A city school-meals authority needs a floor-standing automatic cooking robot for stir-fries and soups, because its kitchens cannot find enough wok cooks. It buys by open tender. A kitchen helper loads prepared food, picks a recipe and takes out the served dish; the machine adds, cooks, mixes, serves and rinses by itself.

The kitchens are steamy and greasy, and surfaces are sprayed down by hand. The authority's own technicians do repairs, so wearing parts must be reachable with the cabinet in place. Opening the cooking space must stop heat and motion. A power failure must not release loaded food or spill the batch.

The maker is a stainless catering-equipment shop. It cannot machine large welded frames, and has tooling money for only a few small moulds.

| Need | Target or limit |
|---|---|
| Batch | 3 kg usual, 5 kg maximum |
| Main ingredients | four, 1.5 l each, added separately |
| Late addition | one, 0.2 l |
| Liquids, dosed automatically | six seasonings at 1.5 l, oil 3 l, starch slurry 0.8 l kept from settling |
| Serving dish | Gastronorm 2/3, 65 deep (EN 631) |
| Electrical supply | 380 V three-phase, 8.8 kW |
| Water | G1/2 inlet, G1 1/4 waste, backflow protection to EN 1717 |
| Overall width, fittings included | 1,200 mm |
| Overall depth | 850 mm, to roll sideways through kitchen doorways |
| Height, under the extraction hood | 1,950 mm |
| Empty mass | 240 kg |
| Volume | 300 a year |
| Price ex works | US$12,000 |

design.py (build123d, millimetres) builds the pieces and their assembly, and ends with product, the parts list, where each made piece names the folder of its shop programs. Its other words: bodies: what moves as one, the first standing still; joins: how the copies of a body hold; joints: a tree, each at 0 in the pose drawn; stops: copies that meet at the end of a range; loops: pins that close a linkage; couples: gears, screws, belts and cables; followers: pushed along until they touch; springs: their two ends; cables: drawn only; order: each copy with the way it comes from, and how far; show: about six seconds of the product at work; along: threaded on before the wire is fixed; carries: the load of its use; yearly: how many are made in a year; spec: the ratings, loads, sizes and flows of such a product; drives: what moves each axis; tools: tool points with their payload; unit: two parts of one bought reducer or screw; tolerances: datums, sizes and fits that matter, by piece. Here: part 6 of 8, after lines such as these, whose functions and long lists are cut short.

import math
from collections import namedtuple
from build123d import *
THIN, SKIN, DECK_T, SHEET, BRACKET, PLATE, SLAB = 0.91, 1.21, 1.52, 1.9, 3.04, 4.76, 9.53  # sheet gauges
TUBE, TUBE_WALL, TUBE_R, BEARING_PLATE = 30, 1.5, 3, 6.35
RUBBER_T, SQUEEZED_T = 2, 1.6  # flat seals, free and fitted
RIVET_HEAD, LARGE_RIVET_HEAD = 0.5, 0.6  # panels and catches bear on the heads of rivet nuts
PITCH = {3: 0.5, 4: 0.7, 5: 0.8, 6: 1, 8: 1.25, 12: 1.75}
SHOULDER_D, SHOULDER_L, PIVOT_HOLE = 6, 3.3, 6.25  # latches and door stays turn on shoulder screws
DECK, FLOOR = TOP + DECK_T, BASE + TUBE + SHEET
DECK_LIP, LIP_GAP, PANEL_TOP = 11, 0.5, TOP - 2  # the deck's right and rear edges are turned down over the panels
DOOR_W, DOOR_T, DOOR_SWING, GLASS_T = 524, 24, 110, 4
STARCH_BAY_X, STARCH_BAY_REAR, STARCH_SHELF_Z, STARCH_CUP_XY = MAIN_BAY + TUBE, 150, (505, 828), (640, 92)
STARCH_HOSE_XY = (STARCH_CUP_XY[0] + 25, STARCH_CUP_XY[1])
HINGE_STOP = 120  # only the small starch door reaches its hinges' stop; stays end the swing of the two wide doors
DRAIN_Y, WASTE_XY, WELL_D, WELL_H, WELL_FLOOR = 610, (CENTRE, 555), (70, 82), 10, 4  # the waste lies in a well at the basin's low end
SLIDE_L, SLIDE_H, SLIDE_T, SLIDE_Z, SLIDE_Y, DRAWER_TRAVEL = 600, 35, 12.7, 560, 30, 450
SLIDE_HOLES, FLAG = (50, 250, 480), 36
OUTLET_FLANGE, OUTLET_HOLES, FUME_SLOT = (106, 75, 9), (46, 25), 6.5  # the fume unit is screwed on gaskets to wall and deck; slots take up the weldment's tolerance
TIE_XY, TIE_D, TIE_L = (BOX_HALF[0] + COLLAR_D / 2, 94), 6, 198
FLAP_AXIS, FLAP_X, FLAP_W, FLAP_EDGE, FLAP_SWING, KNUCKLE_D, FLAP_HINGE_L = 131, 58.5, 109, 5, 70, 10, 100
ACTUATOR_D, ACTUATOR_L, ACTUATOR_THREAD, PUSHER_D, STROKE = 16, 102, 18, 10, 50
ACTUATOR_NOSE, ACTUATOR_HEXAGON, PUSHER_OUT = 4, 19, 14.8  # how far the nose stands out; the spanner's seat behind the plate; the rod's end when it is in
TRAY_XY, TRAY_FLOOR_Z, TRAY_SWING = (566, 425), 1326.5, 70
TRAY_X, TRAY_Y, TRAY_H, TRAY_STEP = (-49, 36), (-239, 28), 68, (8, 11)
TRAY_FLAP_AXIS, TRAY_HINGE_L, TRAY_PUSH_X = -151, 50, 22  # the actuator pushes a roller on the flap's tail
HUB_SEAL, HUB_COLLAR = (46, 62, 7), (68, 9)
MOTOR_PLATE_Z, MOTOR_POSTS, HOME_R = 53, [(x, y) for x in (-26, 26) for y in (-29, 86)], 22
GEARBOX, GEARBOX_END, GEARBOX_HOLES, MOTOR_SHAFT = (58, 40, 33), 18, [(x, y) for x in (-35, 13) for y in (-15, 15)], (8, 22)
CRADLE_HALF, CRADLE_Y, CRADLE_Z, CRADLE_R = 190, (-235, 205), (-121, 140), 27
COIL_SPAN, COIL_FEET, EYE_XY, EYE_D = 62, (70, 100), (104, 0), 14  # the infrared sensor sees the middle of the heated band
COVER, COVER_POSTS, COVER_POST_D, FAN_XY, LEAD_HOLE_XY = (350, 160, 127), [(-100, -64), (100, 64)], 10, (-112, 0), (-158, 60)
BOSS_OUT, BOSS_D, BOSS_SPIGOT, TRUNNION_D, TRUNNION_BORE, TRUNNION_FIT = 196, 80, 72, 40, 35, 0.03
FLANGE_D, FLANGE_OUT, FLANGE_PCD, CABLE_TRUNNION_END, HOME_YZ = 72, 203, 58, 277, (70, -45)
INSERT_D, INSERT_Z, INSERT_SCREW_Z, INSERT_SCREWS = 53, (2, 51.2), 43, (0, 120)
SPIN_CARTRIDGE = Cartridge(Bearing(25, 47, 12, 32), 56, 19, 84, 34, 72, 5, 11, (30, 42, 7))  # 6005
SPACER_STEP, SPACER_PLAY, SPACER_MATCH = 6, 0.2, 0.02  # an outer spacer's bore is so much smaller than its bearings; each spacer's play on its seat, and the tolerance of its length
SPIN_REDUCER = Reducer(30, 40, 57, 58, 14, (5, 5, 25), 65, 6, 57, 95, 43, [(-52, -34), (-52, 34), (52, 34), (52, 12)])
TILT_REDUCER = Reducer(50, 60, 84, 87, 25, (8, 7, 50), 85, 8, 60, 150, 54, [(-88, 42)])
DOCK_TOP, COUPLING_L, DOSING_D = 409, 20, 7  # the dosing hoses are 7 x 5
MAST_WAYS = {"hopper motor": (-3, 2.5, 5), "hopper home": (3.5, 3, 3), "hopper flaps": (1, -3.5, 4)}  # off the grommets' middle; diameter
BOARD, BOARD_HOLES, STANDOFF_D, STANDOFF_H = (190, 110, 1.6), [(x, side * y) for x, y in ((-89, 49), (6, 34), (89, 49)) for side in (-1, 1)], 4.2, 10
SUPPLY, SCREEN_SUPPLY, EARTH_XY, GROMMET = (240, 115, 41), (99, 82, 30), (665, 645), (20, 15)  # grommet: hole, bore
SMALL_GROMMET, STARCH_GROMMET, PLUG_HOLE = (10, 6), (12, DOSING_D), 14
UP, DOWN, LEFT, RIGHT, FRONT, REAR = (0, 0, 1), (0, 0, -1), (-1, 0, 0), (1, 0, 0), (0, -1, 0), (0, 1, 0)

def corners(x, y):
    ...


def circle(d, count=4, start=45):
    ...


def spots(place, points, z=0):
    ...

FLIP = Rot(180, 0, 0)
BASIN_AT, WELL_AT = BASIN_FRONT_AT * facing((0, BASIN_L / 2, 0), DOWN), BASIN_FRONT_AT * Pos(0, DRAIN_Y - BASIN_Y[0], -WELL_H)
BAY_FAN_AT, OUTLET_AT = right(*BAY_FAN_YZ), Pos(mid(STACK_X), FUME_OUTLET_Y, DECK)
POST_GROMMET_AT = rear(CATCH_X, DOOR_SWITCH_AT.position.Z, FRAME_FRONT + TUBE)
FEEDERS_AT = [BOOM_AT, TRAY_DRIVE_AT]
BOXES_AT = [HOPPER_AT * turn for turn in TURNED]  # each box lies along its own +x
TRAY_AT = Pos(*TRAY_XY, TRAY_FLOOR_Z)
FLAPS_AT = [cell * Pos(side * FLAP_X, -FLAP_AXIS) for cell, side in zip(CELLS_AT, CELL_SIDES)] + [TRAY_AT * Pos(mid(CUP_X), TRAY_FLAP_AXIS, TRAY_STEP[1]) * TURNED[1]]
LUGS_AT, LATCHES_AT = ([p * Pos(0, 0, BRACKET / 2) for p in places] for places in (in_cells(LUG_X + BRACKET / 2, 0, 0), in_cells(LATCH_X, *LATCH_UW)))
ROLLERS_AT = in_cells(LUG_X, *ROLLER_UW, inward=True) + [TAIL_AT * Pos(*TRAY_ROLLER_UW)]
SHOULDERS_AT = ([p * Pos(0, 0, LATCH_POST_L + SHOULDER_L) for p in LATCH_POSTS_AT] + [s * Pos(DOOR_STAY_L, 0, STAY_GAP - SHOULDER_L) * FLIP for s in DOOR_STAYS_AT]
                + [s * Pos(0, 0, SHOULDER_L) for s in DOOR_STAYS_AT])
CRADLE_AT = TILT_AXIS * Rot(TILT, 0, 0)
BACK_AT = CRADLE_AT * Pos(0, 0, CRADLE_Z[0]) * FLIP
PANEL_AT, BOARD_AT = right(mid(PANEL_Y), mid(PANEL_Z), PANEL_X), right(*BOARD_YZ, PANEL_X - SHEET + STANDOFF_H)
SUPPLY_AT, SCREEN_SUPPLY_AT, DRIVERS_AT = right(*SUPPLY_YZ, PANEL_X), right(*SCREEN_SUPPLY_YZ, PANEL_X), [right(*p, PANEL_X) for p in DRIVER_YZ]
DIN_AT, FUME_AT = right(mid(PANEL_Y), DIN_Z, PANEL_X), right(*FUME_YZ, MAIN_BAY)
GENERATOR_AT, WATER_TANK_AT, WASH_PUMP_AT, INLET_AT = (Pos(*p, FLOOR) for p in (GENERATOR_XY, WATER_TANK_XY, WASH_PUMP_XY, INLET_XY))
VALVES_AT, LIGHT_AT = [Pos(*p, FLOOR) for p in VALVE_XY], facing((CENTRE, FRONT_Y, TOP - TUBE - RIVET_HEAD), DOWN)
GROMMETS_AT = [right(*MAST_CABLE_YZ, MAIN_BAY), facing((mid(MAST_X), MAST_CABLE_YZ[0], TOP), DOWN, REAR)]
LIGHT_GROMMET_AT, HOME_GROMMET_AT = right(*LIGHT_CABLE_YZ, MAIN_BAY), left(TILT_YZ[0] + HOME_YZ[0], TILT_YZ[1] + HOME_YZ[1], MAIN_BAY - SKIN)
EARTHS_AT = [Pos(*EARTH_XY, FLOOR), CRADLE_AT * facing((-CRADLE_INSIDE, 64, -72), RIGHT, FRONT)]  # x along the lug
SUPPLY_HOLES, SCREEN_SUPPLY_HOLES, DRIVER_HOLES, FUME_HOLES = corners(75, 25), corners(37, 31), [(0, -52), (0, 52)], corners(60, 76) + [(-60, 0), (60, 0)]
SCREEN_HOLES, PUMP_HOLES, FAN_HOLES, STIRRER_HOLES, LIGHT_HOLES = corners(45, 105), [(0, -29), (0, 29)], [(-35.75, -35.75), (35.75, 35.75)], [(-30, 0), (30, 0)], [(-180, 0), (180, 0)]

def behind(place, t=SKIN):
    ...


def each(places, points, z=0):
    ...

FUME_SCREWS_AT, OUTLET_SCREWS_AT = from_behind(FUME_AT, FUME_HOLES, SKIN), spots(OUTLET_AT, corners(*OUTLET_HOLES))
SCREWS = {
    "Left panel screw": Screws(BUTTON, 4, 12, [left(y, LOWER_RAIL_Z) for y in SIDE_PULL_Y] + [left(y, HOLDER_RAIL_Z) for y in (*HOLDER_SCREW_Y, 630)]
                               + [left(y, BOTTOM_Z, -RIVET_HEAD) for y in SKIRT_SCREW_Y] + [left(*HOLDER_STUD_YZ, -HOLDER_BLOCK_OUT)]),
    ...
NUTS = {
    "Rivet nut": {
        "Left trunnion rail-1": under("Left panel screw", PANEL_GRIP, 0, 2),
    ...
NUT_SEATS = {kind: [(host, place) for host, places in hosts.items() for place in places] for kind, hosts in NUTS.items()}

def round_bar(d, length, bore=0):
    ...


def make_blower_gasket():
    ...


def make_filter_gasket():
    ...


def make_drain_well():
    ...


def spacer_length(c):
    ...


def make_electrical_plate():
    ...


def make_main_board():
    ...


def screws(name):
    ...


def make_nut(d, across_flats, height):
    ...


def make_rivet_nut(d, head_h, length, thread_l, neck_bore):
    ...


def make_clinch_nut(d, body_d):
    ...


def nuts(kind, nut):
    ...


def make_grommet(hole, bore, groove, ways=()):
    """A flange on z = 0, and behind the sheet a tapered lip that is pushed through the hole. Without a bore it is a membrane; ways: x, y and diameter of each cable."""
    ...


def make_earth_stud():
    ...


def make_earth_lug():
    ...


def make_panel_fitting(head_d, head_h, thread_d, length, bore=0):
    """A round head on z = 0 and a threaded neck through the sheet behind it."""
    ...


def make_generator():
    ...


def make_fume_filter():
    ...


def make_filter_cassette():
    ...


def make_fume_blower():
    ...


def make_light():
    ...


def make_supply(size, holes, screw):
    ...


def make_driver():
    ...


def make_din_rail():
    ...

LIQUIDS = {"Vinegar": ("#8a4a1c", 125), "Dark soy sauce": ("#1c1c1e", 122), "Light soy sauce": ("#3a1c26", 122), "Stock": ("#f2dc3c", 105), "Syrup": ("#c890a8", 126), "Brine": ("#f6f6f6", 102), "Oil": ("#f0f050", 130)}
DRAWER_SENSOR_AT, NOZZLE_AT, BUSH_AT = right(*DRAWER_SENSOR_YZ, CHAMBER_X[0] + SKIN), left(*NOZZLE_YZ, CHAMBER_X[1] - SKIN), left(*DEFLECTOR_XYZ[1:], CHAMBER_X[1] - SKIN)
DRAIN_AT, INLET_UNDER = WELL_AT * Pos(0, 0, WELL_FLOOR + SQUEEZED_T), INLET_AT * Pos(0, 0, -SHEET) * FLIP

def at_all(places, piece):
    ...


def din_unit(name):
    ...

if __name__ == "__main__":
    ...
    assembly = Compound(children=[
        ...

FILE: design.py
        INLET_AT * make_panel_fitting(34, 70, 21, 22, 10),  # Pressure reducer-1
        INLET_UNDER * make_nut(21, 27, 5),  # Inlet nut-1
        DRAIN_AT * make_panel_fitting(66, 2, 42, 50, 36),  # Drain-1
        WELL_AT * make_drain_well(),  # Drain well-1
        WELL_AT * Pos(0, 0, WELL_FLOOR) * round_bar(62, RUBBER_T, 43),  # Drain seal-1
        WELL_AT * FLIP * make_nut(42, 52, 8),  # Drain nut-1
        DRAWER_SENSOR_AT * make_panel_fitting(36, 10, 30, 36),  # Drawer sensor-1
        behind(DRAWER_SENSOR_AT) * make_nut(30, 36, 5),  # Sensor nut-1
        FUME_AT * make_fume_filter(),  # Fume filter-1
        FUME_AT * make_fume_blower(),  # Fume blower-1
        FUME_AT * make_filter_cassette(),  # Filter cassette-1
        OUTLET_AT * Pos(0, 0, -DECK_T - SQUEEZED_T) * make_blower_gasket(),  # Blower gasket-1
        FUME_AT * Pos(0, 0, SQUEEZED_T - RUBBER_T) * make_filter_gasket(),  # Filter gasket-1
        LIGHT_AT * make_light(),  # Light strip-1
        *at_all(GROMMETS_AT, make_grommet(GROMMET[0], 0, SKIN, MAST_WAYS.values())),  # Grommet
        LIGHT_GROMMET_AT * make_grommet(SMALL_GROMMET[0], 4, SKIN),  # Light grommet-1
        HOME_GROMMET_AT * make_grommet(GROMMET[0], 10.8, SKIN),  # Sensor grommet-1
        Pos(*STARCH_HOSE_XY, STARCH_SHELF_Z[1] + SHEET) * make_grommet(*STARCH_GROMMET, 2),  # Starch grommet-1
        BACK_AT * Pos(*LEAD_HOLE_XY) * make_grommet(*GROMMET, BRACKET),  # Plate grommet-1
        *at_all([*each(FEEDERS_AT, [(0, 0)], MOTOR_PLATE_Z + BRACKET), TRAY_AT * Pos(0, 0, TRAY_STEP[1])], make_grommet(*SMALL_GROMMET, BRACKET)),  # Small grommet
        POST_GROMMET_AT * make_grommet(*SMALL_GROMMET, 2),  # Sheet grommet-1
        *at_all(EARTHS_AT, make_earth_stud()),  # Earth stud
        *at_all(each(EARTHS_AT, [(0, 0)], 1), make_earth_lug()),  # Earth lug
        *at_all(each(EARTHS_AT, [(0, 0)], 2.7), make_nut(6, 10, 5.2)),  # Earth nut
        GENERATOR_AT * make_generator(),  # Generator-1
        PANEL_AT * make_electrical_plate(),  # Electrical plate-1
        SUPPLY_AT * make_supply(SUPPLY, SUPPLY_HOLES, 4),  # Power supply-1
        SCREEN_SUPPLY_AT * make_supply(SCREEN_SUPPLY, SCREEN_SUPPLY_HOLES, 3),  # Screen supply-1
        *at_all(DRIVERS_AT, make_driver()),  # Motor driver
        DIN_AT * make_din_rail(),  # DIN rail-1
        din_unit("Breaker"),  # Breaker-1
        din_unit("Surge protector"),  # Surge protector-1
        din_unit("Contactor"),  # Contactor-1
        din_unit("Fuse holder"),  # Fuse holder-1
        din_unit("Blower relay"),  # Blower relay-1
        din_unit("Terminal block"),  # Terminal block-1
        din_unit("Drive fuse"),  # Drive fuse-1
        din_unit("Drive contactor"),  # Drive contactor-1
        din_unit("Safety relay"),  # Safety relay-1
        *at_all(spots(BOARD_AT, BOARD_HOLES, -STANDOFF_H), round_bar(STANDOFF_D, STANDOFF_H, 3)),  # Standoff
        BOARD_AT * make_main_board(),  # Main board-1
        *nuts("Rivet nut", make_rivet_nut(4, RIVET_HEAD, 10.5, 4.5, 4.7)),  # Rivet nut
        *nuts("Large rivet nut", make_rivet_nut(5, LARGE_RIVET_HEAD, 12.5, 5.5, 5.6)),  # Large rivet nut
        *nuts("Clinch nut", make_clinch_nut(4, 7.9)),  # Clinch nut
        *nuts("Large clinch nut", make_clinch_nut(5, 8.7)),  # Large clinch nut
        *screws("Left panel screw"),  # Left panel screw
        *screws("Right panel screw"),  # Right panel screw
        *screws("Rear panel screw"),  # Rear panel screw
        *screws("Mast screw"),  # Mast screw
        *screws("Head screw"),  # Head screw
        *screws("Feeder cartridge screw"),  # Feeder cartridge screw
        *screws("Motor plate screw"),  # Motor plate screw
        *screws("Feeder motor screw"),  # Feeder motor screw
        *screws("Neck screw"),  # Neck screw
        *screws("Pinion screw"),  # Pinion screw
        *screws("Collar screw"),  # Collar screw
        *screws("Hanger screw"),  # Hanger screw
        *screws("Handle screw"),  # Handle screw
        *screws("Tray lid screw"),  # Tray lid screw
        *screws("Deflector motor screw"),  # Deflector motor screw
        *screws("Deflector screw"),  # Deflector screw
        *screws("Deflector grub screw"),  # Deflector grub screw
        *screws("Trunnion screw"),  # Trunnion screw
        *screws("Tilt bearing screw"),  # Tilt bearing screw
        *screws("Insert screw"),  # Insert screw
        *screws("Tilt reducer screw"),  # Tilt reducer screw
        *screws("Torque arm screw"),  # Torque arm screw
        *screws("Spin cartridge screw"),  # Spin cartridge screw
        *screws("Spin reducer screw"),  # Spin reducer screw
        *screws("Spin plate screw"),  # Spin plate screw
        *screws("Coil screw"),  # Coil screw
        *screws("Fan screw"),  # Fan screw
        *screws("Air blower screw"),  # Air blower screw
        *screws("Stay screw"),  # Stay screw
        *screws("Cheek screw"),  # Cheek screw
        *screws("Cover screw"),  # Cover screw
        *screws("Press plate screw"),  # Press plate screw
        *screws("Stirrer screw"),  # Stirrer screw
        *screws("Slide screw"),  # Slide screw
        *screws("Screen screw"),  # Screen screw
        *screws("Pump screw"),  # Pump screw
        *screws("Floor screw"),  # Floor screw

        *screws("Fume fan screw"),  # Fume fan screw
        *screws("Light screw"),  # Light screw
        *screws("Stirrer base screw"),  # Stirrer base screw
        *screws("Panel screw"),  # Panel screw
        *screws("Supply screw"),  # Supply screw
        *screws("Screen supply screw"),  # Screen supply screw
        *screws("Driver screw"),  # Driver screw
        *screws("Rail screw"),  # Rail screw
        *screws("Board screw"),  # Board screw
    ])


STEEL, TURNING_STEEL, ALUMINIUM = "stainless steel 304", "stainless steel 303", "aluminium 6061-T6"


def made(material, finish, names):
    return {name: {"folder": name.lower().replace(" ", "_"), "material": material, "finish": finish} for name in names.split(", ")}


def bought(what, material, finish, grams, *threads):
    return {"bought": what, "material": material, "finish": finish, "grams": grams, **({"threads": list(threads)} if threads else {})}


def thread(d, start, end, pitch=None, male=True):
    return {"male": male, "d": d, "pitch": pitch or PITCH[d], "from": list(start), "to": list(end)}


def neck(d, pitch, length):
    return thread(d, (0, 0, 0), (0, 0, -length), pitch)


def barrel(d, length):
    return thread(d, (0, 0, 0), (0, 0, length), 1)


def sockets(d, points, z):
    return [thread(d, (x, y, z[0]), (x, y, z[1]), male=False) for x, y in points]


def nut(what, d, pitch, height, grams, finish="stainless steel"):
    return bought(what, STEEL, finish, grams, thread(d, (0, 0, 0), (0, 0, height), pitch, False))


def reducer_unit(name, what, r, grams):
    return {f"{name} reducer": bought(what, "aluminium", "#3b62a8 paint", grams[0], *sockets(r.screw, circle(r.pcd), (0, 1.6 * r.screw))), f"{name} motor": bought(what, "aluminium", "black paint", grams[1]),
            f"{name} worm": bought(what, "steel", "steel", grams[2]), f"{name} wheel": bought(what, "bronze", "bronze", grams[3])}


TILT_BEARING = "self-aligning flange bearing UCFL208, bore 40, sealed stainless insert with set screws, in a PBT housing"
TORQUE_MOUNT = "rubber bush with flanged steel sleeve, hole 20, plate 5, bolt M8, 1 kN radial"
SPIN_BEARING = "stainless ball bearing S6005-2Z C4, 25 x 47 x 12, with PFPE grease for 200 C"
ACTUATOR = "linear actuator 16 mm, lead screw, stroke 50, 24 V 6 W, 80 N, 20 mm/s, flat rod end, nose M18 x 1 with hexagon, IP66, with position feedback and RS-485 on a round M5 socket"
GEAR_MOTOR = "worm gear motor 24 V 10 rpm, 3.5 N m, 58 x 40, shaft 8 x 22, with Hall encoder"
TILT_UNIT = "worm reducer size 50, 80:1, with 5:1 planetary stage and brushless motor 24 V 200 W with encoder"
SPIN_UNIT = "worm reducer size 30, 40:1, with brushless motor 24 V 200 W and rotation sensor"
COIL_UNIT = "induction coil 8 kW, litz wire on a former with ferrites and lead terminals, behind a closed cup of glass-ceramic and mica-faced aerogel, with infrared window and self-holding thermal cut-out (NC, 260 C)"
HINGE, FLAP_HINGE = "weld-on barrel hinge 9 x 50, stainless, stop at 120 degrees", "spring hinge {} mm, stainless, closing torque {} N m"
SLIDE, CASTOR = "ball-bearing drawer slide 35 x 600, stainless, 450 travel, with hold-in detent of 12 N", "swivel castor 75 x 50, stem M12 x 20, brake, 200 kg"
GUN, PUMP = "wash gun with coiled polyurethane hose and bulkhead elbow", "peristaltic pump, two rollers, stepper 24 V 12 W with RS-485 driver"
SCREEN_UNIT, BUTTON_UNIT, FUME_UNIT = "panel computer with 10.1 inch touch screen, 12 V 15 W", "lit push button 22 mm, 44 mm bezel, 24 V", "fume blower 230 V 120 W with filter case, drained into the chamber"
PIECES = {
    **made(STEEL, "stainless steel", "Front left post, Front middle post, Front right post, Rear left post, Rear middle post, Rear right post, Side rail, Right rail, Bottom rail, Holder rail, Left trunnion rail, Right trunnion rail, "
           "Basin rail, Main rail, Light rail, Column rail, Castor beam, Floor, Right bearing plate, Left bearing plate, Bearing rail, Torque post, Tray drive plate, Left wall, Right wall, Rear wall, Sill, "
           "Chute pin, Pour chute, Drip tray, Intake duct, Exhaust duct, Bulkhead, Partition, Basin, Tank rack, Tank divider, Tank dock, Deck, Rim rail, Rim bar, Fume stack, "
           "Pedestal, Hub collar, Housing wrap, Housing cheek, Nozzle arm, Arm sleeve, Arm foot, Spout, Drain well, Mast, Mast side, Mast collar, Foot wrap, Foot cheek, Boom, Cap wrap, Cap cheek, Head wrap, Head left cheek, Head right cheek, Left panel, Shield, Shield cheek, "
           "Holder block, Holder plate, Guard post, Guard ring, Right panel, Gun hook, Rear panel, Column front, Pod, Pod cheek, Lower shelf, Upper shelf, Starch liner, Column strip, Catch tab, Front rail, Chamber door, Tank door, "
           "Starch door, Drawer front, Drip strip, Dish tray, Drawer flag, Feeder retainer, Motor post, Motor plate, Window plate, Hanger, Hopper core, Core wall, Core end, Box rail, Box rim, Short divider, Box bar, Hopper floor, Hopper flap, "
           "Box handle, Flap lug, Flap latch, Latch post, Latch pin, Door stay bracket, Door track, Door stay, Lid post, "
           "Tray hub, Tray floor, Tray lid, Tray left wall, Tray right wall, Tray end, Tray rear end, Cup wall, Tray partition, Tray cup, Cup rim, Cup guide, Tray flap, Flap tail, "
           "Deflector, Deflector shaft, Deflector flag, Air duct, Torque arm, Cradle wrap, Cradle cheek, Home flag, Trunnion boss, Stay, Back plate, Back rib, Spin retainer, Spin post, Spin reducer plate, Cover post, Drive cover, "
           "Press plate, Pressing block, Stirrer hub, Stirring rod, Stirring blade, Tank lid, Oil tank lid, Lid tab, Dip tube, Pump plate"),
    **made(TURNING_STEEL, "stainless steel", "Feeder spindle, Pinion, Corner collar, Drive trunnion, Cable trunnion, Pot spindle"),
    **made("stainless steel 430", "stainless steel", "Strike, Long divider"),
    **made(ALUMINIUM, "aluminium", "Feeder cartridge, Feeder spacer, Spin cartridge, Spin spacer, Hopper top, Feeder gear"),
    **made("acrylic", "clear", "Bin floor, Bin side, Bin lid"),
    **made("acrylic", "dark grey plastic", "Bin end"),
    **made("copolyester", "clear", "Tank, Oil tank, Box side"),
    **made("steel DC01", "blackened steel", "Pot, Pot base"),
    **made("silicone", "dark grey rubber", "Outer seal, Bottom seal, Cover seal, Blower gasket, Filter gasket, Tray gasket"),
    **made("foam", "dark grey rubber", "Intake seal, Exhaust seal"),
    **made("rubber EPDM", "black rubber", "Window gasket, Bulkhead entry, Partition entry"),
    **made("galvanised steel DX51D", "zinc steel", "Electrical plate"),
    **made("FR4", "green", "Main board"),
    **made(TURNING_STEEL, "stainless steel", "Feeder inner spacer, Spin inner spacer"),
    # Screws, set screws, rollers and actuators on the tilting unit, hopper, tray, deflector and door stays go in with thread locker, which is not listed as a join
    **{name: {"bought": f"{s.standard} M{s.d}x{s.length}", "finish": "stainless steel", "material": STEEL} for name, s in SCREWS.items()},
    **{name: {**bought(name.lower(), "liquid", f"{colour} plastic", 2200 if name == "Oil" else 1100), "prop": True} for name, (colour, level) in LIQUIDS.items()},
    **reducer_unit("Tilt", TILT_UNIT, TILT_REDUCER, (2200, 1900, 600, 1000)),
    **reducer_unit("Spin", SPIN_UNIT, SPIN_REDUCER, (750, 900, 300, 300)),
    "Rotation sensor": bought(SPIN_UNIT, "plastic", "black plastic", 25),
    "Gear motor": bought(GEAR_MOTOR, "zinc alloy", "zinc alloy", 410, *sockets(4, GEARBOX_HOLES, (0, -6))),
    "Gear motor shaft": bought(GEAR_MOTOR, "steel", "steel", 20),
    "Coil former": bought(COIL_UNIT, "PPS-GF40", "black plastic", 1300, *sockets(5, corners(*COIL_FEET), (CRADLE_Z[0] + BRACKET, CRADLE_Z[0] + BRACKET + 12))),
    "Coil winding": bought(COIL_UNIT, "copper", "copper", 1900),
    "Glass bowl": bought(COIL_UNIT, "glass-ceramic", "black plastic", 800),
    "Coil insulation": bought(COIL_UNIT, "mica", "light grey plastic", 450), "Sight window": bought(COIL_UNIT, "zinc sulphide", "clear", 3), "Thermal cut-out": bought(COIL_UNIT, "ceramic", "white plastic", 12),
    "Coil seal": bought("O-ring 56 x 2, FKM", "rubber FKM", "black rubber", 1),
    "Coil fan": bought("axial fan 80 x 80 x 25 with finger guard, 24 V 2.4 W, for air to 85 C", "PBT", "black plastic", 75),
    "Air blower": bought("radial blower 97 x 94 x 33, 24 V 22 W, 60 m3/h, 600 Pa", "PBT", "black plastic", 190),
    **{name: bought(f"umbrella check valve for a 40 mm hole, sheet {sheet}, opens at 30 Pa", "silicone", "dark grey rubber", 6) for name, sheet in (("Air valve", 1.2), ("Drain valve", 3))},
    "Cable comb": bought("slit cable seal 60 x 12, six ways", "silicone", "dark grey rubber", 5), "Trunnion sleeve": bought("flanged cable sleeve 35 x 33 x 90", "PA6", "white plastic", 12),
    "Feeder outer ring": {"bought": "BEARING 6004"}, "Feeder inner ring": {"bought": "BEARING 6004"},
    "Spin outer ring": bought(SPIN_BEARING, "stainless steel 420", "stainless steel", 52), "Spin inner ring": bought(SPIN_BEARING, "stainless steel 420", "stainless steel", 28),
    "Tilt bearing": bought(TILT_BEARING, "PBT-GF30", "white plastic", 520),
    "Bearing insert": bought(TILT_BEARING, "stainless steel 420", "stainless steel", 350, *[thread(6, (*a, INSERT_SCREW_Z), (*b, INSERT_SCREW_Z), male=False)
                             for turn in INSERT_SCREWS for a, b in zip(circle(INSERT_D, 1, turn), circle(TRUNNION_D, 1, turn))]),
    "Torque bush": bought(TORQUE_MOUNT, "rubber NBR", "black rubber", 3), "Torque sleeve": bought(TORQUE_MOUNT, "steel", "zinc steel", 10),
    "Drip valve": bought("umbrella check valve for a 12 mm hole, sheet 1.2, opens at 30 Pa", "silicone", "dark grey rubber", 1),
    "Shoulder screw": bought("low-head shoulder screw 6 x 3.3, M5 x 5, hardened and ground stainless", "stainless steel 420", "stainless steel", 3, thread(5, (0, 0, -SHOULDER_L), (0, 0, -SHOULDER_L - 5))),
    "Flap roller": bought("sealed stud track roller 8 x 7, M4, stainless", "stainless steel 420", "stainless steel", 3.5, neck(4, 0.7, 3)),
    **{f"{hand} latch spring": {**bought(f"torsion spring 0.8 x 11.4, 8 coils, {hand.lower()} hand, 25 N mm as fitted", "stainless spring steel 301", "stainless steel", 1.2), "flexible": True} for hand in ("Left", "Right")},
    **{name: bought("rotary shaft seal {} x {} x {}, FKM".format(*size), "rubber FKM", "black rubber", grams)
       for name, size, grams in (("Spin seal", SPIN_CARTRIDGE.seal, 10), ("Hub seal", HUB_SEAL, 18))},
    "Deflector bush": bought("polymer bulkhead bush 14 mm, M22 x 1", "acetal (POM)", "white plastic", 4, neck(22, 1, 9)),
    "Gear key": bought("parallel key DIN 6885 A 4 x 4 x 10", "steel", "steel", 1.2),
    "Tilt key": bought("parallel key DIN 6885 A 8 x 7 x 50", "steel", "steel", 21),
    "Spin key": bought("parallel key DIN 6885 A 5 x 5 x 25", "steel", "steel", 4.7),
    "Feeder circlip": {**bought("shaft circlip DIN 471 20 x 1.2, groove 19 x 1.3", "spring steel", "blackened steel", 1.3), "flexible": True},
    "Shaft circlip": {**bought("shaft circlip DIN 471 25 x 1.2, groove 23.9 x 1.3", "spring steel", "blackened steel", 1.9), "flexible": True},
    "Home pin": bought("grooved pin ISO 8740 4 x 12", "steel", "steel", 1.2), "Stirrer pin": bought("grooved pin ISO 8740 3 x 10, A2", STEEL, "stainless steel", 0.5),
    "Claw pin": bought("grooved pin ISO 8740 8 x 12, A2", STEEL, "stainless steel", 4.7), "Spring washer": {"bought": "DIN137 M8"},
    "Standoff": {"bought": "STANDOFF M3x10"}, "Tie nut": {"bought": "ISO7040 M6", "finish": "stainless steel"},
    "Tie rod": {"bought": f"ROD M{TIE_D}x{TIE_L}", "finish": "stainless steel", "material": STEEL},
    "Rivet nut": bought("blind rivet nut M4, reduced head, sheet 0.5-3, A2", STEEL, "stainless steel", 1.1, thread(4, (0, 0, -5.5), (0, 0, -10), male=False)),
    "Large rivet nut": bought("blind rivet nut M5, reduced head, sheet 0.5-3, A2", STEEL, "stainless steel", 1.7, thread(5, (0, 0, -6.4), (0, 0, -11.9), male=False)),
    **{name: {"bought": f"CLINCH M{d}", "finish": "stainless steel", "material": "stainless steel 420"} for name, d in (("Clinch nut", 4), ("Large clinch nut", 5))},
    "Weld nut": nut("weld nut DIN 929 M12, A2", 12, 1.75, 10, 14),
    "Fitting nut": nut("panel nut M16 x 1", 16, 1, 4, 4), "Button nut": nut("panel nut M22 x 1", 22, 1, 4, 6), "Gland nut": nut("gland lock nut M25 x 1.5", 25, 1.5, 5, 12),
    "Inlet nut": nut("back nut G1/2", 21, 1.814, 5, 11), "Drain nut": nut("back nut G1 1/4", 42, 2.309, 8, 55), "Sensor nut": nut("sensor nut M30 x 1.5", 30, 1.5, 5, 16),
    "Feeder home sensor": bought("inductive sensor M8 x 1, 24 V", "brass", "nickel", 15, barrel(8, 26)),
    **{f"{name} home sensor": bought("inductive sensor M12 x 1, 24 V", "brass", "nickel", 35, barrel(12, 60)) for name in ("Tilt", "Deflector")},
    "Infrared sensor": bought("infrared temperature sensor M12 x 1, 24 V, for air to 120 C", STEEL, "stainless steel", 28, barrel(12, 36)),
    "Drawer sensor": bought("coded safety switch M30 x 1.5, RFID, two channels, 24 V", "PBT", "black plastic", 90, neck(30, 1.5, 36)),
    "Small lock nut": {"bought": "ISO4035 M8x1", "finish": "stainless steel"}, "Lock nut": {"bought": "ISO4035 M12x1", "finish": "stainless steel"},
    "Flap actuator": bought(ACTUATOR, STEEL, "stainless steel", 85, thread(ACTUATOR_THREAD, (0, 0, BRACKET), (0, 0, -ACTUATOR_NOSE), 1)), "Actuator rod": bought(ACTUATOR, STEEL, "stainless steel", 20),
    "Box magnet": bought("sealed pot magnet 25 x 8, 20 N through 1 mm of sheet", "steel", "nickel", 28),
    # A cell's latch holds its 2 kg, and its spring only shuts the empty flap; the cup's spring holds 0.6 kg with a margin of 1.6. An actuator opens either with 35 of its 80 N.
    **{f"{name} hinge {half}": bought(FLAP_HINGE.format(length, torque), STEEL, "stainless steel", grams * length)
       for name, length, torque in (("Flap", FLAP_HINGE_L, 0.6), ("Tray", TRAY_HINGE_L, 0.5)) for half, grams in (("leaf", 0.4), ("arm", 0.36))},
    "Door seal": bought("door gasket, hollow profile 5 x 26, mitred U 438 x 610", "silicone foam", "dark grey rubber", 70), "Drawer seal": bought("door gasket, hollow profile 5 x 26, 117 long", "silicone foam", "dark grey rubber", 5),
    "Hinge post half": bought(HINGE, STEEL, "stainless steel", 24), "Hinge door half": bought(HINGE, STEEL, "stainless steel", 14),
    "Catch": bought("magnetic catch 14 x 24, stud M5, 30 N", "steel", "nickel", 25, neck(5, 0.8, 13)),
    "Starch catch": bought("magnetic catch 14 x 27.6, stud M5, 30 N", "steel", "nickel", 28, neck(5, 0.8, 13)),
    "Door switch": bought("coded safety switch 14 mm, RFID, two channels, stud M5, 24 V", "PBT", "black plastic", 10, neck(5, 0.8, 13)), "Switch tag": bought("coded tag 14 x 3 for a safety switch", "PBT", "black plastic", 1),
    "Vent grille": bought("snap-in louvred grille 148 x 148 with filter mat, IP54", "ABS", "light grey plastic", 110),
    "Bay fan": bought("snap-in filter fan 148 x 148 with finger guard, 24 V 5 W, 55 m3/h, IP54", "ABS", "light grey plastic", 290),
    "Tank coupling": bought("plug-in bulkhead coupling M12 x 1 with funnel mouth, O-ring and check valve, tube 8, hose 7 x 5", "acetal (POM)", "white plastic", 6, neck(12, 1, COUPLING_L)),
    "Slide outer": bought(SLIDE, STEEL, "stainless steel", 290, *sockets(4, [(x, 0) for x in SLIDE_HOLES], (0, 4))),
    "Slide inner": bought(SLIDE, STEEL, "stainless steel", 210, *sockets(4, [(x - 20, 0) for x in SLIDE_HOLES[::2]], (SLIDE_T, SLIDE_T - 4))),
    "Castor stem": bought(CASTOR, "steel", "black paint", 110, thread(12, (0, 0, 0), (0, 0, 20))),
    "Castor fork": bought(CASTOR, "steel", "black paint", 480), "Castor wheel": bought(CASTOR, "PA6", "black plastic", 220),
    "Chamber glass": bought("toughened glass 380 x 503 x 4", "glass", "clear", 1880),
    "Tank glass": bought("toughened glass 409 x 216 x 4", "glass", "clear", 870),
    "Starch glass": bought("toughened glass 83 x 277 x 4", "glass", "clear", 230),
    "Drawer pull": bought("flush pull 179 x 58 with undercut grip, stainless", STEEL, "stainless steel", 170),
    "Starch pull": bought("flush pull 58 x 92, stainless", STEEL, "stainless steel", 75),
    "Side pull": bought("flush pull 26 x 82, stainless", STEEL, "stainless steel", 35),
    "Panel lock": bought("key switch 16 mm for the service mode, 24 V", "zinc", "chrome", 40, neck(16, 1, 30)),
    "Sauce vessel": bought("round food container 210 x 190, 6 l", "copolyester", "clear", 480),
    "Starch cup": bought("beaker 85 x 220, 1 l", "copolyester", "clear", 190), "Starch lid": bought("beaker lid 90 x 35 with knob and hose hole", "PP", "white plastic", 35),
    "Starch stirrer": bought("magnetic stirrer 24 V 5 W", "ABS", "dark grey plastic", 380, *sockets(4, STIRRER_HOLES, (0, 8))),
    "Dish": {**bought("Gastronorm pan GN 2/3-65, 5.5 l", STEEL, "stainless steel", 750), "prop": True},
    "Wash gun": bought(GUN, "brass", "chrome", 300), "Coil hose": bought(GUN, "TPU", "black rubber", 170), "Hose elbow": bought(GUN, "brass", "chrome", 130, neck(16, 1, 16)),
    "Wash nozzle": bought("fan nozzle on a bulkhead elbow M16 x 1", STEEL, "stainless steel", 65, neck(16, 1, 16)),
    "Emergency stop": bought("emergency stop button 22 mm, 40 mm head, 2 NC", "PA6", "red plastic", 60, neck(22, 1, 20)),
    "Mains gland": bought("cable gland M25 x 1.5", "PA6", "black plastic", 22, neck(25, 1.5, 9)),
    "Screen case": bought(SCREEN_UNIT, "aluminium", "black plastic", 900, *sockets(3, SCREEN_HOLES, (0, 4.5))), "Display": bought(SCREEN_UNIT, "TFT module", "white plastic", 75),
    "USB port": bought("snap-in USB port with cover", "PA6", "black plastic", 18),
    "Button body": bought(BUTTON_UNIT, STEEL, "stainless steel", 55, neck(22, 1, 20)), "Button ring": bought(BUTTON_UNIT, "PC", "#3030c0 plastic", 1), "Button cap": bought(BUTTON_UNIT, STEEL, "stainless steel", 6),
    "Pump body": bought(PUMP, "PA6", "black plastic", 430), "Pump rotor": bought(PUMP, "acetal (POM)", "white plastic", 8), "Pump cover": bought(PUMP, "PC", "clear", 10),
    "Water tank": bought("break tank 6 l with float valve, air gap AB (EN 1717) and overflow", "HDPE", "white plastic", 900),
    "Wash pump": bought("diaphragm pump 24 V 60 W, 5 l/min, 3.5 bar, with pressure switch", "steel", "black paint", 950),
    "Water valve": bought("water solenoid valve 24 V 6 W, G1/4", "brass", "brass", 260),
    "Pressure reducer": bought("pressure reducer G1/2, 2.5 bar, bulkhead", "brass", "brass", 330, neck(21, 1.814, 22)),
    "Drain seal": bought("flat seal 43 x 62 x 2", "rubber EPDM", "black rubber", 4),
    "Drain": bought("sink waste G1 1/4 with strainer", STEEL, "stainless steel", 160, neck(42, 2.309, 30)),
    "Fume filter": bought(FUME_UNIT, STEEL, "stainless steel", 650, *sockets(4, FUME_HOLES, (SQUEEZED_T, 9))),
    "Fume blower": bought(FUME_UNIT, "steel", "black paint", 2400, *[thread(4, *[(FUME_AT.inverse() * p * Pos(0, 0, -DECK_T - SQUEEZED_T - depth)).position for depth in (0, OUTLET_FLANGE[2] - 1)], male=False)
                                                                     for p in OUTLET_SCREWS_AT]),
    "Filter cassette": bought("baffle grease filter 104 x 150 x 40 with grip and spring catch, dishwasher-proof", STEEL, "stainless steel", 450),
    "Light strip": bought("sealed LED bar 24 V 5 W", "PC", "white plastic", 90),
    "Generator": bought("induction generator 380 V 8 kW with fans, pot detection and RS-485", "aluminium", "aluminium", 8500),
    "Power supply": bought("enclosed power supply 24 V 1000 W, 42 A, 240 x 115 x 41", "aluminium", "aluminium", 1700, *sockets(4, SUPPLY_HOLES, (0, 4))),
    "Screen supply": bought("enclosed power supply 12 V 50 W, 4.2 A, 99 x 82 x 30", "aluminium", "aluminium", 230, *sockets(3, SCREEN_SUPPLY_HOLES, (0, 4))),
    "Motor driver": bought("brushless motor driver 24 V 15 A with RS-485 and enable input", "aluminium", "black paint", 260),
    "DIN rail": bought("top-hat rail EN 60715 35 x 7.5", "steel", "zinc steel", 125),
    "Breaker": bought("earth-leakage circuit breaker 4 poles, 20 A, 30 mA", "PA6", "white plastic", 450),
    "Surge protector": bought("surge protector 4 poles, 20 kA", "PA6", "light grey plastic", 380),
    "Contactor": bought("contactor 4 poles, 25 A, coil 24 V", "PA6", "dark grey plastic", 360),
    "Fuse holder": bought("fuse holder with fuse 10 A", "PA6", "white plastic", 60), "Drive fuse": bought("fuse holder with fuse 32 A, DC", "PA6", "white plastic", 60),
    "Drive contactor": bought("DC contactor 2 poles, 40 A at 24 V, coil 24 V, with mirror contact", "PA6", "dark grey plastic", 260),
    "Safety relay": bought("safety relay 24 V, three two-channel inputs, two safety contacts, contactor feedback", "PA6", "yellow plastic", 170),
    "Blower relay": bought("rail relay 230 V 8 A, coil 24 V", "PA6", "light grey plastic", 60),
    **{name: bought(f"slit push-in cable bushing, hole {size[0]}, bore {size[1]}, sheet {sheet}", "TPE", "black rubber", grams)
       for name, size, sheet, grams in (("Plate grommet", GROMMET, 3, 1.5), ("Small grommet", SMALL_GROMMET, 3, 0.5), ("Sheet grommet", SMALL_GROMMET, 2, 0.4), ("Starch grommet", STARCH_GROMMET, 2, 0.5))},
    "Weep grommet": bought("hose grommet, hole 12, hose 8, sheet 3", "silicone", "dark grey rubber", 0.6),
    "Wall seal": bought("self-centring shaft membrane with sealing lip, hole 76, sheet 1 to 1.5, shaft 40", "rubber FKM", "black rubber", 25),
    **{name: bought(f"membrane grommet IP67, sheet 1 to 1.5, {size}", "silicone", "dark grey rubber", grams)
       for name, size, grams in (("Grommet", "hole 20, three cables", 2), ("Light grommet", "hole 10, cable 4", 0.5), ("Sensor grommet", "hole 20, barrel 12", 1.5), ("Liner plug", "hole 14, blind", 1))},
    "Earth stud": bought("earthing weld stud M6 x 16 with flange 12, A2", STEEL, "stainless steel", 4, thread(6, (0, 0, 2), (0, 0, 16))),
    "Earth lug": bought("bare ring terminal 6 mm2, M6", "copper, tinned", "tin", 2.1), "Earth nut": {"bought": "ISO4032 M6", "finish": "stainless steel"},
    "Terminal block": bought("rail terminals, 9 ways, with earth clamps", "PA6", "grey plastic", 130),
}
PIECES["Box rim"]["threads"] = sockets(TIE_D, [(TIE_XY[0], side * TIE_XY[1]) for side in (-1, 1)], (0, PLATE))
PIECES["Right bearing plate"]["threads"] = [thread(12, (*HOME_YZ, 0), (*HOME_YZ, -BEARING_PLATE), 1, False)]


def copies(names):
    """"Deck, Stay 1-4, Pinion 2" as a list of copies; a screw's name alone means all of them."""
    found = []
    for name in names.split(", "):
        stem, _, last = name.rpartition(" ")
        if last[0].isdigit():
            first, _, final = last.partition("-")
            found += [f"{stem}-{i}" for i in range(int(first), int(final or first) + 1)]
        else:
            found += [f"{name}-{i + 1}" for i in range(len(SCREWS[name].places) if name in SCREWS else 1)]
    return found


def joined(how, *pairs):
    """Each copy of the first list is joined to each copy of the second."""
    return [[a, b, how] for first, second in pairs for a in copies(first) for b in copies(second)]


def in_pairs(how, first, second):
    return [[a, b, how] for a, b in zip(copies(first), copies(second))]


def point(place, x=0, y=0, z=0):
    return [round(v, 3) for v in (place * Pos(x, y, z)).position]


def way_of(place, way=UP):
    return [round(v, 6) for v in (place * Pos(way)).position - place.position]


def put(names, way=None, travel=0):
    return {"put": [names] if names[0] == "@" else copies(names), **({"from": list(way), "travel": travel} if way else {})}


def carried(names, *path):
    return {**put(names), "path": [list(move) for move in path]}


def driven(names, travel=0):
    """Steps that drive those screws, one for each direction that they come from."""
    steps = {}
    for copy in copies(names):
        name, _, number = copy.rpartition("-")
        way = way_of(SCREWS[name].places[int(number) - 1])
        steps.setdefault((name, *way), {"put": [], "from": way, "travel": travel or SCREWS[name].length + 1})["put"].append(copy)
    return list(steps.values())


def nuts_in(*hosts):
    """Copy, host and place of each nut that those pieces hold."""
    return [(f"{kind}-{i}", host, place) for kind, seats in NUT_SEATS.items() for i, (host, place) in enumerate(seats, 1) if host in hosts]


def set_nuts(*hosts):
    """Steps that set those nuts, one for each direction that they come from."""
    steps = {}
    for copy, host, place in nuts_in(*hosts):
        steps.setdefault(tuple(way_of(place)), {"put": [], "from": way_of(place), "travel": 14})["put"].append(copy)
    return list(steps.values())


def group(name, *steps):
    return {"group": name, "steps": list(steps)}


def hinge(name, on_body, place, way=UP, **more):
    return {"name": name, "type": "hinge", "on": on_body, "moves": name, "at": point(place), "axis": way_of(place, way), **more}


def slide(name, on_body, place, way, travel, **more):
    return {"name": name, "type": "slide", "on": on_body, "moves": name, "at": point(place), "axis": way_of(place, way), "range": [0, travel], **more}


def feeder_body(i):
    return copies(f"Feeder inner ring {2 * i - 1}-{2 * i}, Feeder inner spacer {i}, Feeder spindle {i}, Gear key {i}, Feeder gear {i}, Home pin {i}, Feeder circlip {i}, Neck screw {4 * i - 3}-{4 * i}")


def feeder_bearings(i, name):
    out = way_of(FEEDERS_AT[i - 1])
    return [group(f"{name} bearings", put(f"Feeder cartridge {i}"), put(f"Feeder outer ring {2 * i - 1}, Feeder inner ring {2 * i - 1}", out, 35), put(f"Feeder spacer {i}", out, 25), put(f"Feeder inner spacer {i}", out, 25),
                  put(f"Feeder outer ring {2 * i}, Feeder inner ring {2 * i}", out, 15), put(f"Feeder retainer {i}", out, 10)),
            put(f"@{name} bearings", out, 70), *driven(f"Feeder cartridge screw {4 * i - 3}-{4 * i}")]


def feeder_drive(i, name):
    out, back, four = way_of(FEEDERS_AT[i - 1]), way_of(FEEDERS_AT[i - 1], DOWN), f"{4 * i - 3}-{4 * i}"
    return [put(f"Gear key {i}", RIGHT, 30), group(f"{name} gear", put(f"Feeder gear {i}"), put(f"Home pin {i}", out, 15)), put(f"@{name} gear", out, 40), put(f"Feeder circlip {i}", out, 20),
            group(f"{name} motor", put(f"Motor plate {i}"), put(f"Motor post {four}", back, 10), put(f"Gear motor {i}, Gear motor shaft {i}", out, 30), *driven(f"Feeder motor screw {four}"), put(f"Pinion {i}", back, 25),
                  *driven(f"Pinion screw {i}"), put(f"Feeder home sensor {i}, Small grommet {i}", out, 20), put(f"Small lock nut {i}", out, 25)),
            put(f"@{name} motor", out, 60), *driven(f"Motor plate screw {four}", 150)]


def spacer_tolerance(c, bore):
    """Both spacers of a pair are faced to one length, so that the balls keep their play."""
    r, length = bore / 2, spacer_length(c)
    return {"datums": [[r + 1.5, 0, 0], [r, 0, length / 2]], "features": [{"at": [r + 1.5, 0, length], "place": SPACER_MATCH}]}


def flap_unit(i, lug):
    return group(f"flap {i + 1}", {"put": [FLAP_LEAVES[i], FLAP_ARMS[i]]}, {"put": [FLAP_COPIES[i]], "from": way_of(FLAPS_AT[i], REAR), "travel": 25}, put(lug, UP, 10), put(f"Flap roller {i + 1}", way_of(ROLLERS_AT[i]), 10))


def door_stay(i):
    """The stay comes with its door; its pivot is screwed to the frame through the door's flange."""
    return [put(f"Door stay {i}", REAR, 30), put(f"Shoulder screw {4 + i}", way_of(SHOULDERS_AT[3 + i]), 12)]


def hopper_box(i):
    """Its steel is welded up first; the clear wall slides in between rim and floor."""
    out, two, collar = way_of(BOXES_AT[i - 1], RIGHT), f"{2 * i - 1}-{2 * i}", 6 * i - 5
    bars = [group(f"bar {k}", put(f"Box bar {k}"), put(f"Corner collar {c}", way_of(BOXES_AT[i - 1], FRONT), 10), put(f"Corner collar {c + 1}", way_of(BOXES_AT[i - 1], REAR), 10)) for k, c in ((2 * i - 1, collar + 2), (2 * i, collar + 4))]
    back = way_of(BOXES_AT[i - 1], LEFT)
    return [*bars, *[flap_unit(k - 1, f"Flap lug {k}") for k in (2 * i - 1, 2 * i)],
            group(f"box {i}", put(f"Hopper floor {i}"), put(f"Long divider {i}", UP, 10), put(f"Short divider {i}", UP, 10), put(f"Box rim {i}", UP, 10), put(f"Latch post {two}, Latch pin {two}", back, 20),
                  put(f"@flap {2 * i - 1}", DOWN, 30), put(f"@flap {2 * i}", DOWN, 30), put(f"Left latch spring {i}, Right latch spring {i}", back, 20),
                  *[{**carried(f"Flap latch {k}", [1.2 * v for v in back], (0, 0, 12), [30 * v for v in back]), "turn": {"at": point(LATCHES_AT[k - 1]), "axis": way_of(LATCHES_AT[k - 1]), "angle": 10}} for k in (2 * i - 1, 2 * i)],
                  put(f"Shoulder screw {two}", back, 15),
                  put(f"Box side {i}", out, 135), put(f"Corner collar {collar}-{collar + 1}", out, 20), put(f"@bar {2 * i - 1}", out, 20), put(f"@bar {2 * i}", out, 20),
                  put(f"Tie rod {two}", DOWN, TIE_L), put(f"Tie nut {two}", DOWN, 12), *driven(f"Collar screw {collar}-{collar + 5}"), put(f"Box handle {i}", out, 20), *driven(f"Handle screw {two}"))]


def hung(hinges, way):
    return put(f"Hinge post half {hinges}, Hinge door half {hinges}", way, 20)


MOUTH, BACK, TUCK = way_of(CRADLE_AT), way_of(BACK_AT), PANEL_TOP - DECK + DECK_LIP + 1  # the right and rear panels are lifted so far, in behind the deck's lips
TUBES_WITH_NUTS, SHEETS_WITH_NUTS = [*NUTS["Rivet nut"], *NUTS["Large rivet nut"]], [*NUTS["Clinch nut"], *NUTS["Large clinch nut"]]
LEFT_POSTS, MIDDLE_POSTS, RIGHT_POSTS = (f"Front {side} post, Rear {side} post" for side in ("left", "middle", "right"))
FLAP_STATIONS = [{"hopper": -90}, {"hopper": 180}, {"hopper": 90}, {}, {"tray": TRAY_SWING}]  # each flap opens over the deck's opening
FLAP_NAMES, FLAP_COPIES = [f"cell flap {i + 1}" for i in range(4)] + ["tray flap"], copies("Hopper flap 1-4, Tray flap")
FLAP_LEAVES, FLAP_ARMS = (copies(f"Flap hinge {half} 1-4, Tray hinge {half}") for half in ("leaf", "arm"))
PUSHERS, FLAP_HOSTS = [f"cell pusher {i + 1}" for i in range(4)] + ["tray pusher"], ["box 1", "box 1", "box 2", "box 2", "tray cup"]
LATCH_NAMES, LATCH_SPRINGS = [f"cell latch {i + 1}" for i in range(4)], copies("Left latch spring 1, Right latch spring 1, Left latch spring 2, Right latch spring 2")
STAY_NAMES = {"chamber stay": "chamber door", "tank stay": "tank door"}
FLAP_SEATS = copies("Hopper floor 1, Hopper floor 1, Hopper floor 2, Hopper floor 2, Tray cup")
DOORS = {"chamber door": (0, "Catch-1", DOOR_SWING, "Door track 1, Shoulder screw 5"), "tank door": (2, "Catch-2", DOOR_SWING, "Door track 2, Shoulder screw 6"),
         "starch door": (4, "Starch catch-1", HINGE_STOP, "Hinge door half 5, Front right post")}  # first hinge, catch, swing, what ends it

BODIES = {
    "frame": copies("Front left post"),
    "tilt": copies("Drive trunnion, Cable trunnion, Tilt key, Shaft circlip 1, Bearing insert 1-2, Insert screw, Trunnion sleeve, Tilt wheel, Cradle wrap, Cradle cheek 1-2, Home flag, Trunnion boss 1-2, Stay 1-4, Back plate, Back rib 1-2, Coil former, Coil winding, "
                   "Glass bowl, Coil insulation, Sight window, Thermal cut-out, Coil seal, Weep grommet, Air duct, Cable comb, Air blower, Air blower screw, Cover seal, Air valve 1-2, Drain valve 1-2, Spin seal, "
                   "Coil fan, Infrared sensor, Spin cartridge, Spin outer ring 1-2, Spin spacer, Spin retainer, Spin post 1-4, Spin reducer plate, Spin reducer, Spin motor, Rotation sensor, Cover post 1-2, Plate grommet, Lock nut 2, "
                   "Drive cover, Outer seal, Press plate, Trunnion screw, Spin cartridge screw, Spin reducer screw, Spin plate screw, Coil screw, Fan screw, Stay screw, Cheek screw, "
                   "Cover screw, Press plate screw, Earth stud 2, Earth lug 2, Earth nut 2") + [copy for copy, host, place in nuts_in("Cradle wrap-1", "Back plate-1", "Air duct-1")],
    "tilt worm": copies("Tilt worm"),
    "spin": copies("Pot, Pot base, Pot spindle, Spin inner ring 1-2, Spin inner spacer, Shaft circlip 2, Claw pin 1-2, Stirrer pin, Spin key, Spin wheel, Bottom seal, Pressing block, Stirrer hub, Stirring rod 1-2, Stirring blade 1-2, Spring washer, Stirrer screw"),
    "spin worm": copies("Spin worm"),
    "hopper": feeder_body(1) + copies("Hopper top, Window plate 1-2, Hanger 1-4, Hanger screw, Hopper core, Core wall 1-2, Core end 1-2, Box magnet 1-2, Box rail 1-4, Flap actuator 1-4"),
    **{f"box {i}": copies(f"Box rim {i}, Box side {i}, Long divider {i}, Short divider {i}, Hopper floor {i}, Box handle {i}, Left latch spring {i}, Right latch spring {i}, Corner collar {6 * i - 5}-{6 * i}, Collar screw {6 * i - 5}-{6 * i}, "
                          + ", ".join(f"{name} {2 * i - 1}-{2 * i}" for name in ("Tie rod", "Tie nut", "Box bar", "Flap hinge leaf", "Handle screw", "Latch post", "Latch pin", "Shoulder screw"))) for i in (1, 2)},
    "hopper pinion": copies("Pinion 1, Gear motor shaft 1, Pinion screw 1"),
    "tray": feeder_body(2) + copies("Tray hub, Tray floor, Tray lid, Tray gasket, Lid post 1-4, Tray lid screw, Tray left wall, Tray right wall, Tray end, Tray rear end, Cup wall, Tray partition, Small grommet 3, Flap actuator 5"),
    "tray cup": copies("Tray cup, Cup rim, Cup guide, Tray hinge leaf"),
    "tray pinion": copies("Pinion 2, Gear motor shaft 2, Pinion screw 2"),
    "deflector": copies("Deflector, Deflector shaft, Deflector flag, Deflector screw, Deflector grub screw, Gear motor shaft 3"),
    **{name: [FLAP_COPIES[i], FLAP_ARMS[i], f"Flap roller-{i + 1}", f"Flap lug-{i + 1}" if i < 4 else "Flap tail-1"] for i, name in enumerate(FLAP_NAMES)},

    **{name: [f"Flap latch-{i}"] for i, name in enumerate(LATCH_NAMES, 1)},
    **{name: copies(f"Door stay {i}, Shoulder screw {4 + i}") for i, name in enumerate(STAY_NAMES, 1)},
    **{name: [f"Actuator rod-{i}"] for i, name in enumerate(PUSHERS, 1)},
    "filter": copies("Filter cassette"),
    "chamber door": copies("Chamber door, Chamber glass, Hinge door half 1-2, Strike 1, Door seal, Drip strip 1, Switch tag 1, Door track 1"),
    "tank door": copies("Tank door, Window gasket, Tank glass, Hinge door half 3-4, Strike 2, Door track 2"),
    "starch door": copies("Starch door, Starch glass, Starch pull, Hinge door half 5-6, Strike 3"),
    "drawer": copies("Drawer front, Drawer pull, Dish tray, Drawer flag, Switch tag 2, Drawer seal 1-2, Drip strip 2, Dish, Slide inner 1-2, Slide screw 7-10"),
    **{f"{name} {i}": [f"Castor {piece}-{i}"] for i in range(1, 5) for name, piece in (("castor", "fork"), ("wheel", "wheel"))},
}

JOINS = [
    *joined("weld", ("Side rail 1, Side rail 3, Side rail 5, Bottom rail, Holder rail, Left trunnion rail", LEFT_POSTS), ("Side rail 2, Side rail 4, Side rail 6, Basin rail, Right trunnion rail", MIDDLE_POSTS), ("Right rail 1-2", RIGHT_POSTS),
            ("Main rail 1, Main rail 3, Light rail, Front rail", "Front left post, Front middle post"), ("Main rail 2, Main rail 4-5", "Rear left post, Rear middle post"), ("Main rail 6", "Side rail 5-6"),
            ("Column rail 1, Column rail 3, Lower shelf, Upper shelf", "Front middle post, Front right post"), ("Column rail 2, Column rail 4", "Rear middle post, Rear right post"),
            ("Castor beam 1-2, Floor", "Bottom rail, Side rail 2, Right rail 1"), ("Castor beam 1", "Main rail 1, Column rail 1"), ("Castor beam 2", "Main rail 2, Column rail 2"), ("Floor", "Main rail 1-2, Tank rack, Tank dock, Bulkhead, Partition, Earth stud"), ("Tank divider 1-8", "Tank rack"), ("Weld nut 1-2", "Castor beam 1"), ("Weld nut 3-4", "Castor beam 2"),
            ("Right bearing plate", "Right trunnion rail, Side rail 4, Torque post"), ("Bearing rail 1", "Left trunnion rail, Left bearing plate"), ("Bearing rail 2", "Side rail 3, Left bearing plate"),
            ("Chute pin 1-2", "Left wall"), ("Chute pin 3-4, Drip tray", "Right wall"), ("Intake duct", "Right panel"), ("Exhaust duct", "Rear panel"), ("Door stay bracket 1", "Light rail"), ("Door stay bracket 2", "Main rail 1"), ("Tray drive plate", "Side rail 6, Right rail 2"),
            ("Bulkhead", "Partition, Right wall, Basin rail, Right trunnion rail, Side rail 4, Side rail 6, Right rail 2"), ("Partition", "Basin rail, Rear middle post"),
            ("Basin", "Drain well, Left wall, Right wall, Rear wall"), ("Sill", "Left wall, Right wall"), ("Rear wall", "Left wall, Right wall, Main rail 5"), ("Right wall", "Front middle post, Side rail 6"), ("Left wall", "Deck, Front left post"),
            ("Deck", "Side rail 5, Right rail 2, Light rail, Main rail 5-6, Side rail 6, Column rail 3-4, Rim rail 1-2, Rim bar 1-2, Fume stack, Pedestal, Housing cheek 1-2, Mast, Mast side, Mast collar, Foot cheek 1-2"),
            ("Housing wrap", "Housing cheek 1-2"), ("Pedestal", "Hub collar, Housing cheek 1"), ("Nozzle arm", "Pedestal, Spout"), ("Arm sleeve", "Pedestal, Nozzle arm"), ("Arm foot", "Nozzle arm, Deck"), ("Mast", "Mast side, Mast collar, Main rail 5-6"), ("Mast side", "Main rail 6"), ("Foot wrap", "Foot cheek 1-2"),
            ("Cap cheek 1-2", "Cap wrap, Head left cheek"), ("Head wrap", "Head left cheek, Head right cheek"),
            ("Shield cheek 1-2", "Shield, Left panel"), ("Left panel", "Holder block, Side pull 1-2"), ("Holder plate", "Holder block"), ("Guard post 1-4", "Holder plate, Guard ring"), ("Gun hook", "Right panel"),
            ("Column front", "Front right post, Column rail 1, Column rail 3, Column strip"), ("Pod cheek 1-2", "Pod, Column front"), ("Starch liner", "Lower shelf, Upper shelf, Front middle post"), ("Catch tab", "Front middle post"),
            ("Hinge post half 1-4", "Front left post"), ("Hinge post half 5-6", "Front right post"), ("Chamber door", "Hinge door half 1-2, Strike 1, Drip strip 1, Door track 1"), ("Tank door", "Hinge door half 3-4, Strike 2, Door track 2"),
            ("Starch door", "Hinge door half 5-6, Strike 3, Starch pull"), ("Drawer front", "Drawer pull, Dish tray, Drip strip 2"), ("Drawer flag", "Dish tray"),
            ("Window plate 1", "Hanger 1, Hanger 3, Box rail 1-2"), ("Window plate 2", "Hanger 2, Hanger 4, Box rail 3-4"), ("Window plate 1-2, Core end 1-2", "Hopper core, Core wall 1-2"), ("Hopper core", "Core wall 1-2"),
            *[pair for i in (1, 2) for pair in ((f"Long divider {i}", f"Box rim {i}, Short divider {i}, Latch post {2 * i - 1}-{2 * i}, Latch pin {2 * i - 1}-{2 * i}"), (f"Hopper floor {i}", f"Long divider {i}, Short divider {i}, Flap hinge leaf {2 * i - 1}-{2 * i}"))],
            ("Tray floor", "Tray hub, Tray left wall, Tray right wall, Tray rear end, Cup wall, Tray partition, Lid post 1-4"), ("Tray end, Tray rear end, Cup wall", "Tray left wall, Tray right wall"),
            ("Tray cup", "Cup rim, Tray hinge leaf"), ("Cup rim", "Cup guide"), ("Tray flap", "Flap tail"), ("Back rib 1-2", "Back plate"), ("Spin post 1-4", "Spin reducer plate"), ("Motor post 1-4", "Motor plate 1"), ("Motor post 5-8", "Motor plate 2"),
            ("Cradle wrap", "Cradle cheek 1-2"), ("Cradle cheek 1", "Trunnion boss 1, Home flag"), ("Cradle cheek 2", "Trunnion boss 2, Air duct, Earth stud 2"), ("Pot", "Pot base"), ("Stirrer hub", "Stirring rod 1-2")),
    *in_pairs("weld", "Flap lug 1-4, Flap hinge arm 1-4, Tray hinge arm, Stirring rod 1-2, Dip tube 1-7, Lid tab 1-7", "Hopper flap 1-4, Hopper flap 1-4, Tray flap, Stirring blade 1-2, Tank lid 1-6, Oil tank lid, Tank lid 1-6, Oil tank lid"),
    *joined("glue", ("Bin floor", "Bin side 1-3, Bin end 1-4"), ("Bin side 1", "Bin end 1, Bin end 4"), ("Bin side 2", "Bin end 2-3"), ("Bin side 3", "Bin end 1-4"), ("Window gasket", "Tank door, Tank glass"), ("Display", "Screen case"), ("Trunnion sleeve", "Cable trunnion"), ("Coil winding", "Coil former, Coil insulation"),
            ("Glass bowl", "Coil former, Coil insulation, Sight window, Thermal cut-out")),
    *in_pairs("glue", "Chamber glass, Starch glass, Box magnet 1-2, Switch tag 1-2, Bulkhead entry, Partition entry, Blower gasket, Cover seal, Filter gasket, Intake seal, Exhaust seal",
              "Chamber door, Starch door, Core wall 1-2, Chamber door, Drawer flag, Bulkhead, Partition, Fume blower, Back plate, Fume filter, Intake duct, Exhaust duct"),
    # Each box's wall, and the back plate all round, are bedded in silicone sealant
    *joined("glue", ("Door seal", "Chamber door"), ("Drawer seal 1-2", "Drawer front"), ("Back plate", "Cradle cheek 1-2"), *[(f"Box side {i}", f"Hopper floor {i}, Long divider {i}, Short divider {i}") for i in (1, 2)]),
    # Bearing seats are k5 and K7, each ring between shoulders, spacers or clips; they are drawn at the rings' size
    *joined("press", ("Feeder outer ring 1-2", "Feeder cartridge 1"), ("Feeder outer ring 3-4", "Feeder cartridge 2"), ("Feeder inner ring 1-2", "Feeder spindle 1"), ("Feeder inner ring 3-4", "Feeder spindle 2"),
            ("Spin outer ring 1-2", "Spin cartridge"), ("Spin inner ring 1-2, Claw pin 1-2, Stirrer pin", "Pot spindle"), ("Standoff 1-6", "Electrical plate")),
    *in_pairs("press", "Spin seal, Hub seal, Home pin 1-2", "Spin cartridge, Hub collar, Feeder gear 1-2"),
    *[[copy, host, how] for how, hosts in (("crimp", TUBES_WITH_NUTS), ("press", SHEETS_WITH_NUTS)) for copy, host, place in nuts_in(*hosts)],
    *joined("snap", ("Breaker, Surge protector, Contactor, Fuse holder, Blower relay, Terminal block, Drive fuse, Drive contactor, Safety relay", "DIN rail"), ("USB port", "Column front"),
            ("Vent grille 1-2, Bay fan", "Right panel"), ("Vent grille 3-4", "Rear panel")),
    *joined("rests", ("Tank 1-6, Oil tank", "Tank rack"), ("Bin lid", "Bin side 1-2"), ("Bin floor", "Housing wrap"), ("Pour chute", "Chute pin 1-4")),
    *in_pairs("rests", "Tank lid 1-6, Oil tank lid, Sauce vessel, Dish, Starch cup, Starch lid", "Tank 1-6, Oil tank, Holder plate, Dish tray, Starch stirrer, Starch cup"),
    *in_pairs("rests", ", ".join(LIQUIDS), "Tank 1-6, Oil tank"),
]
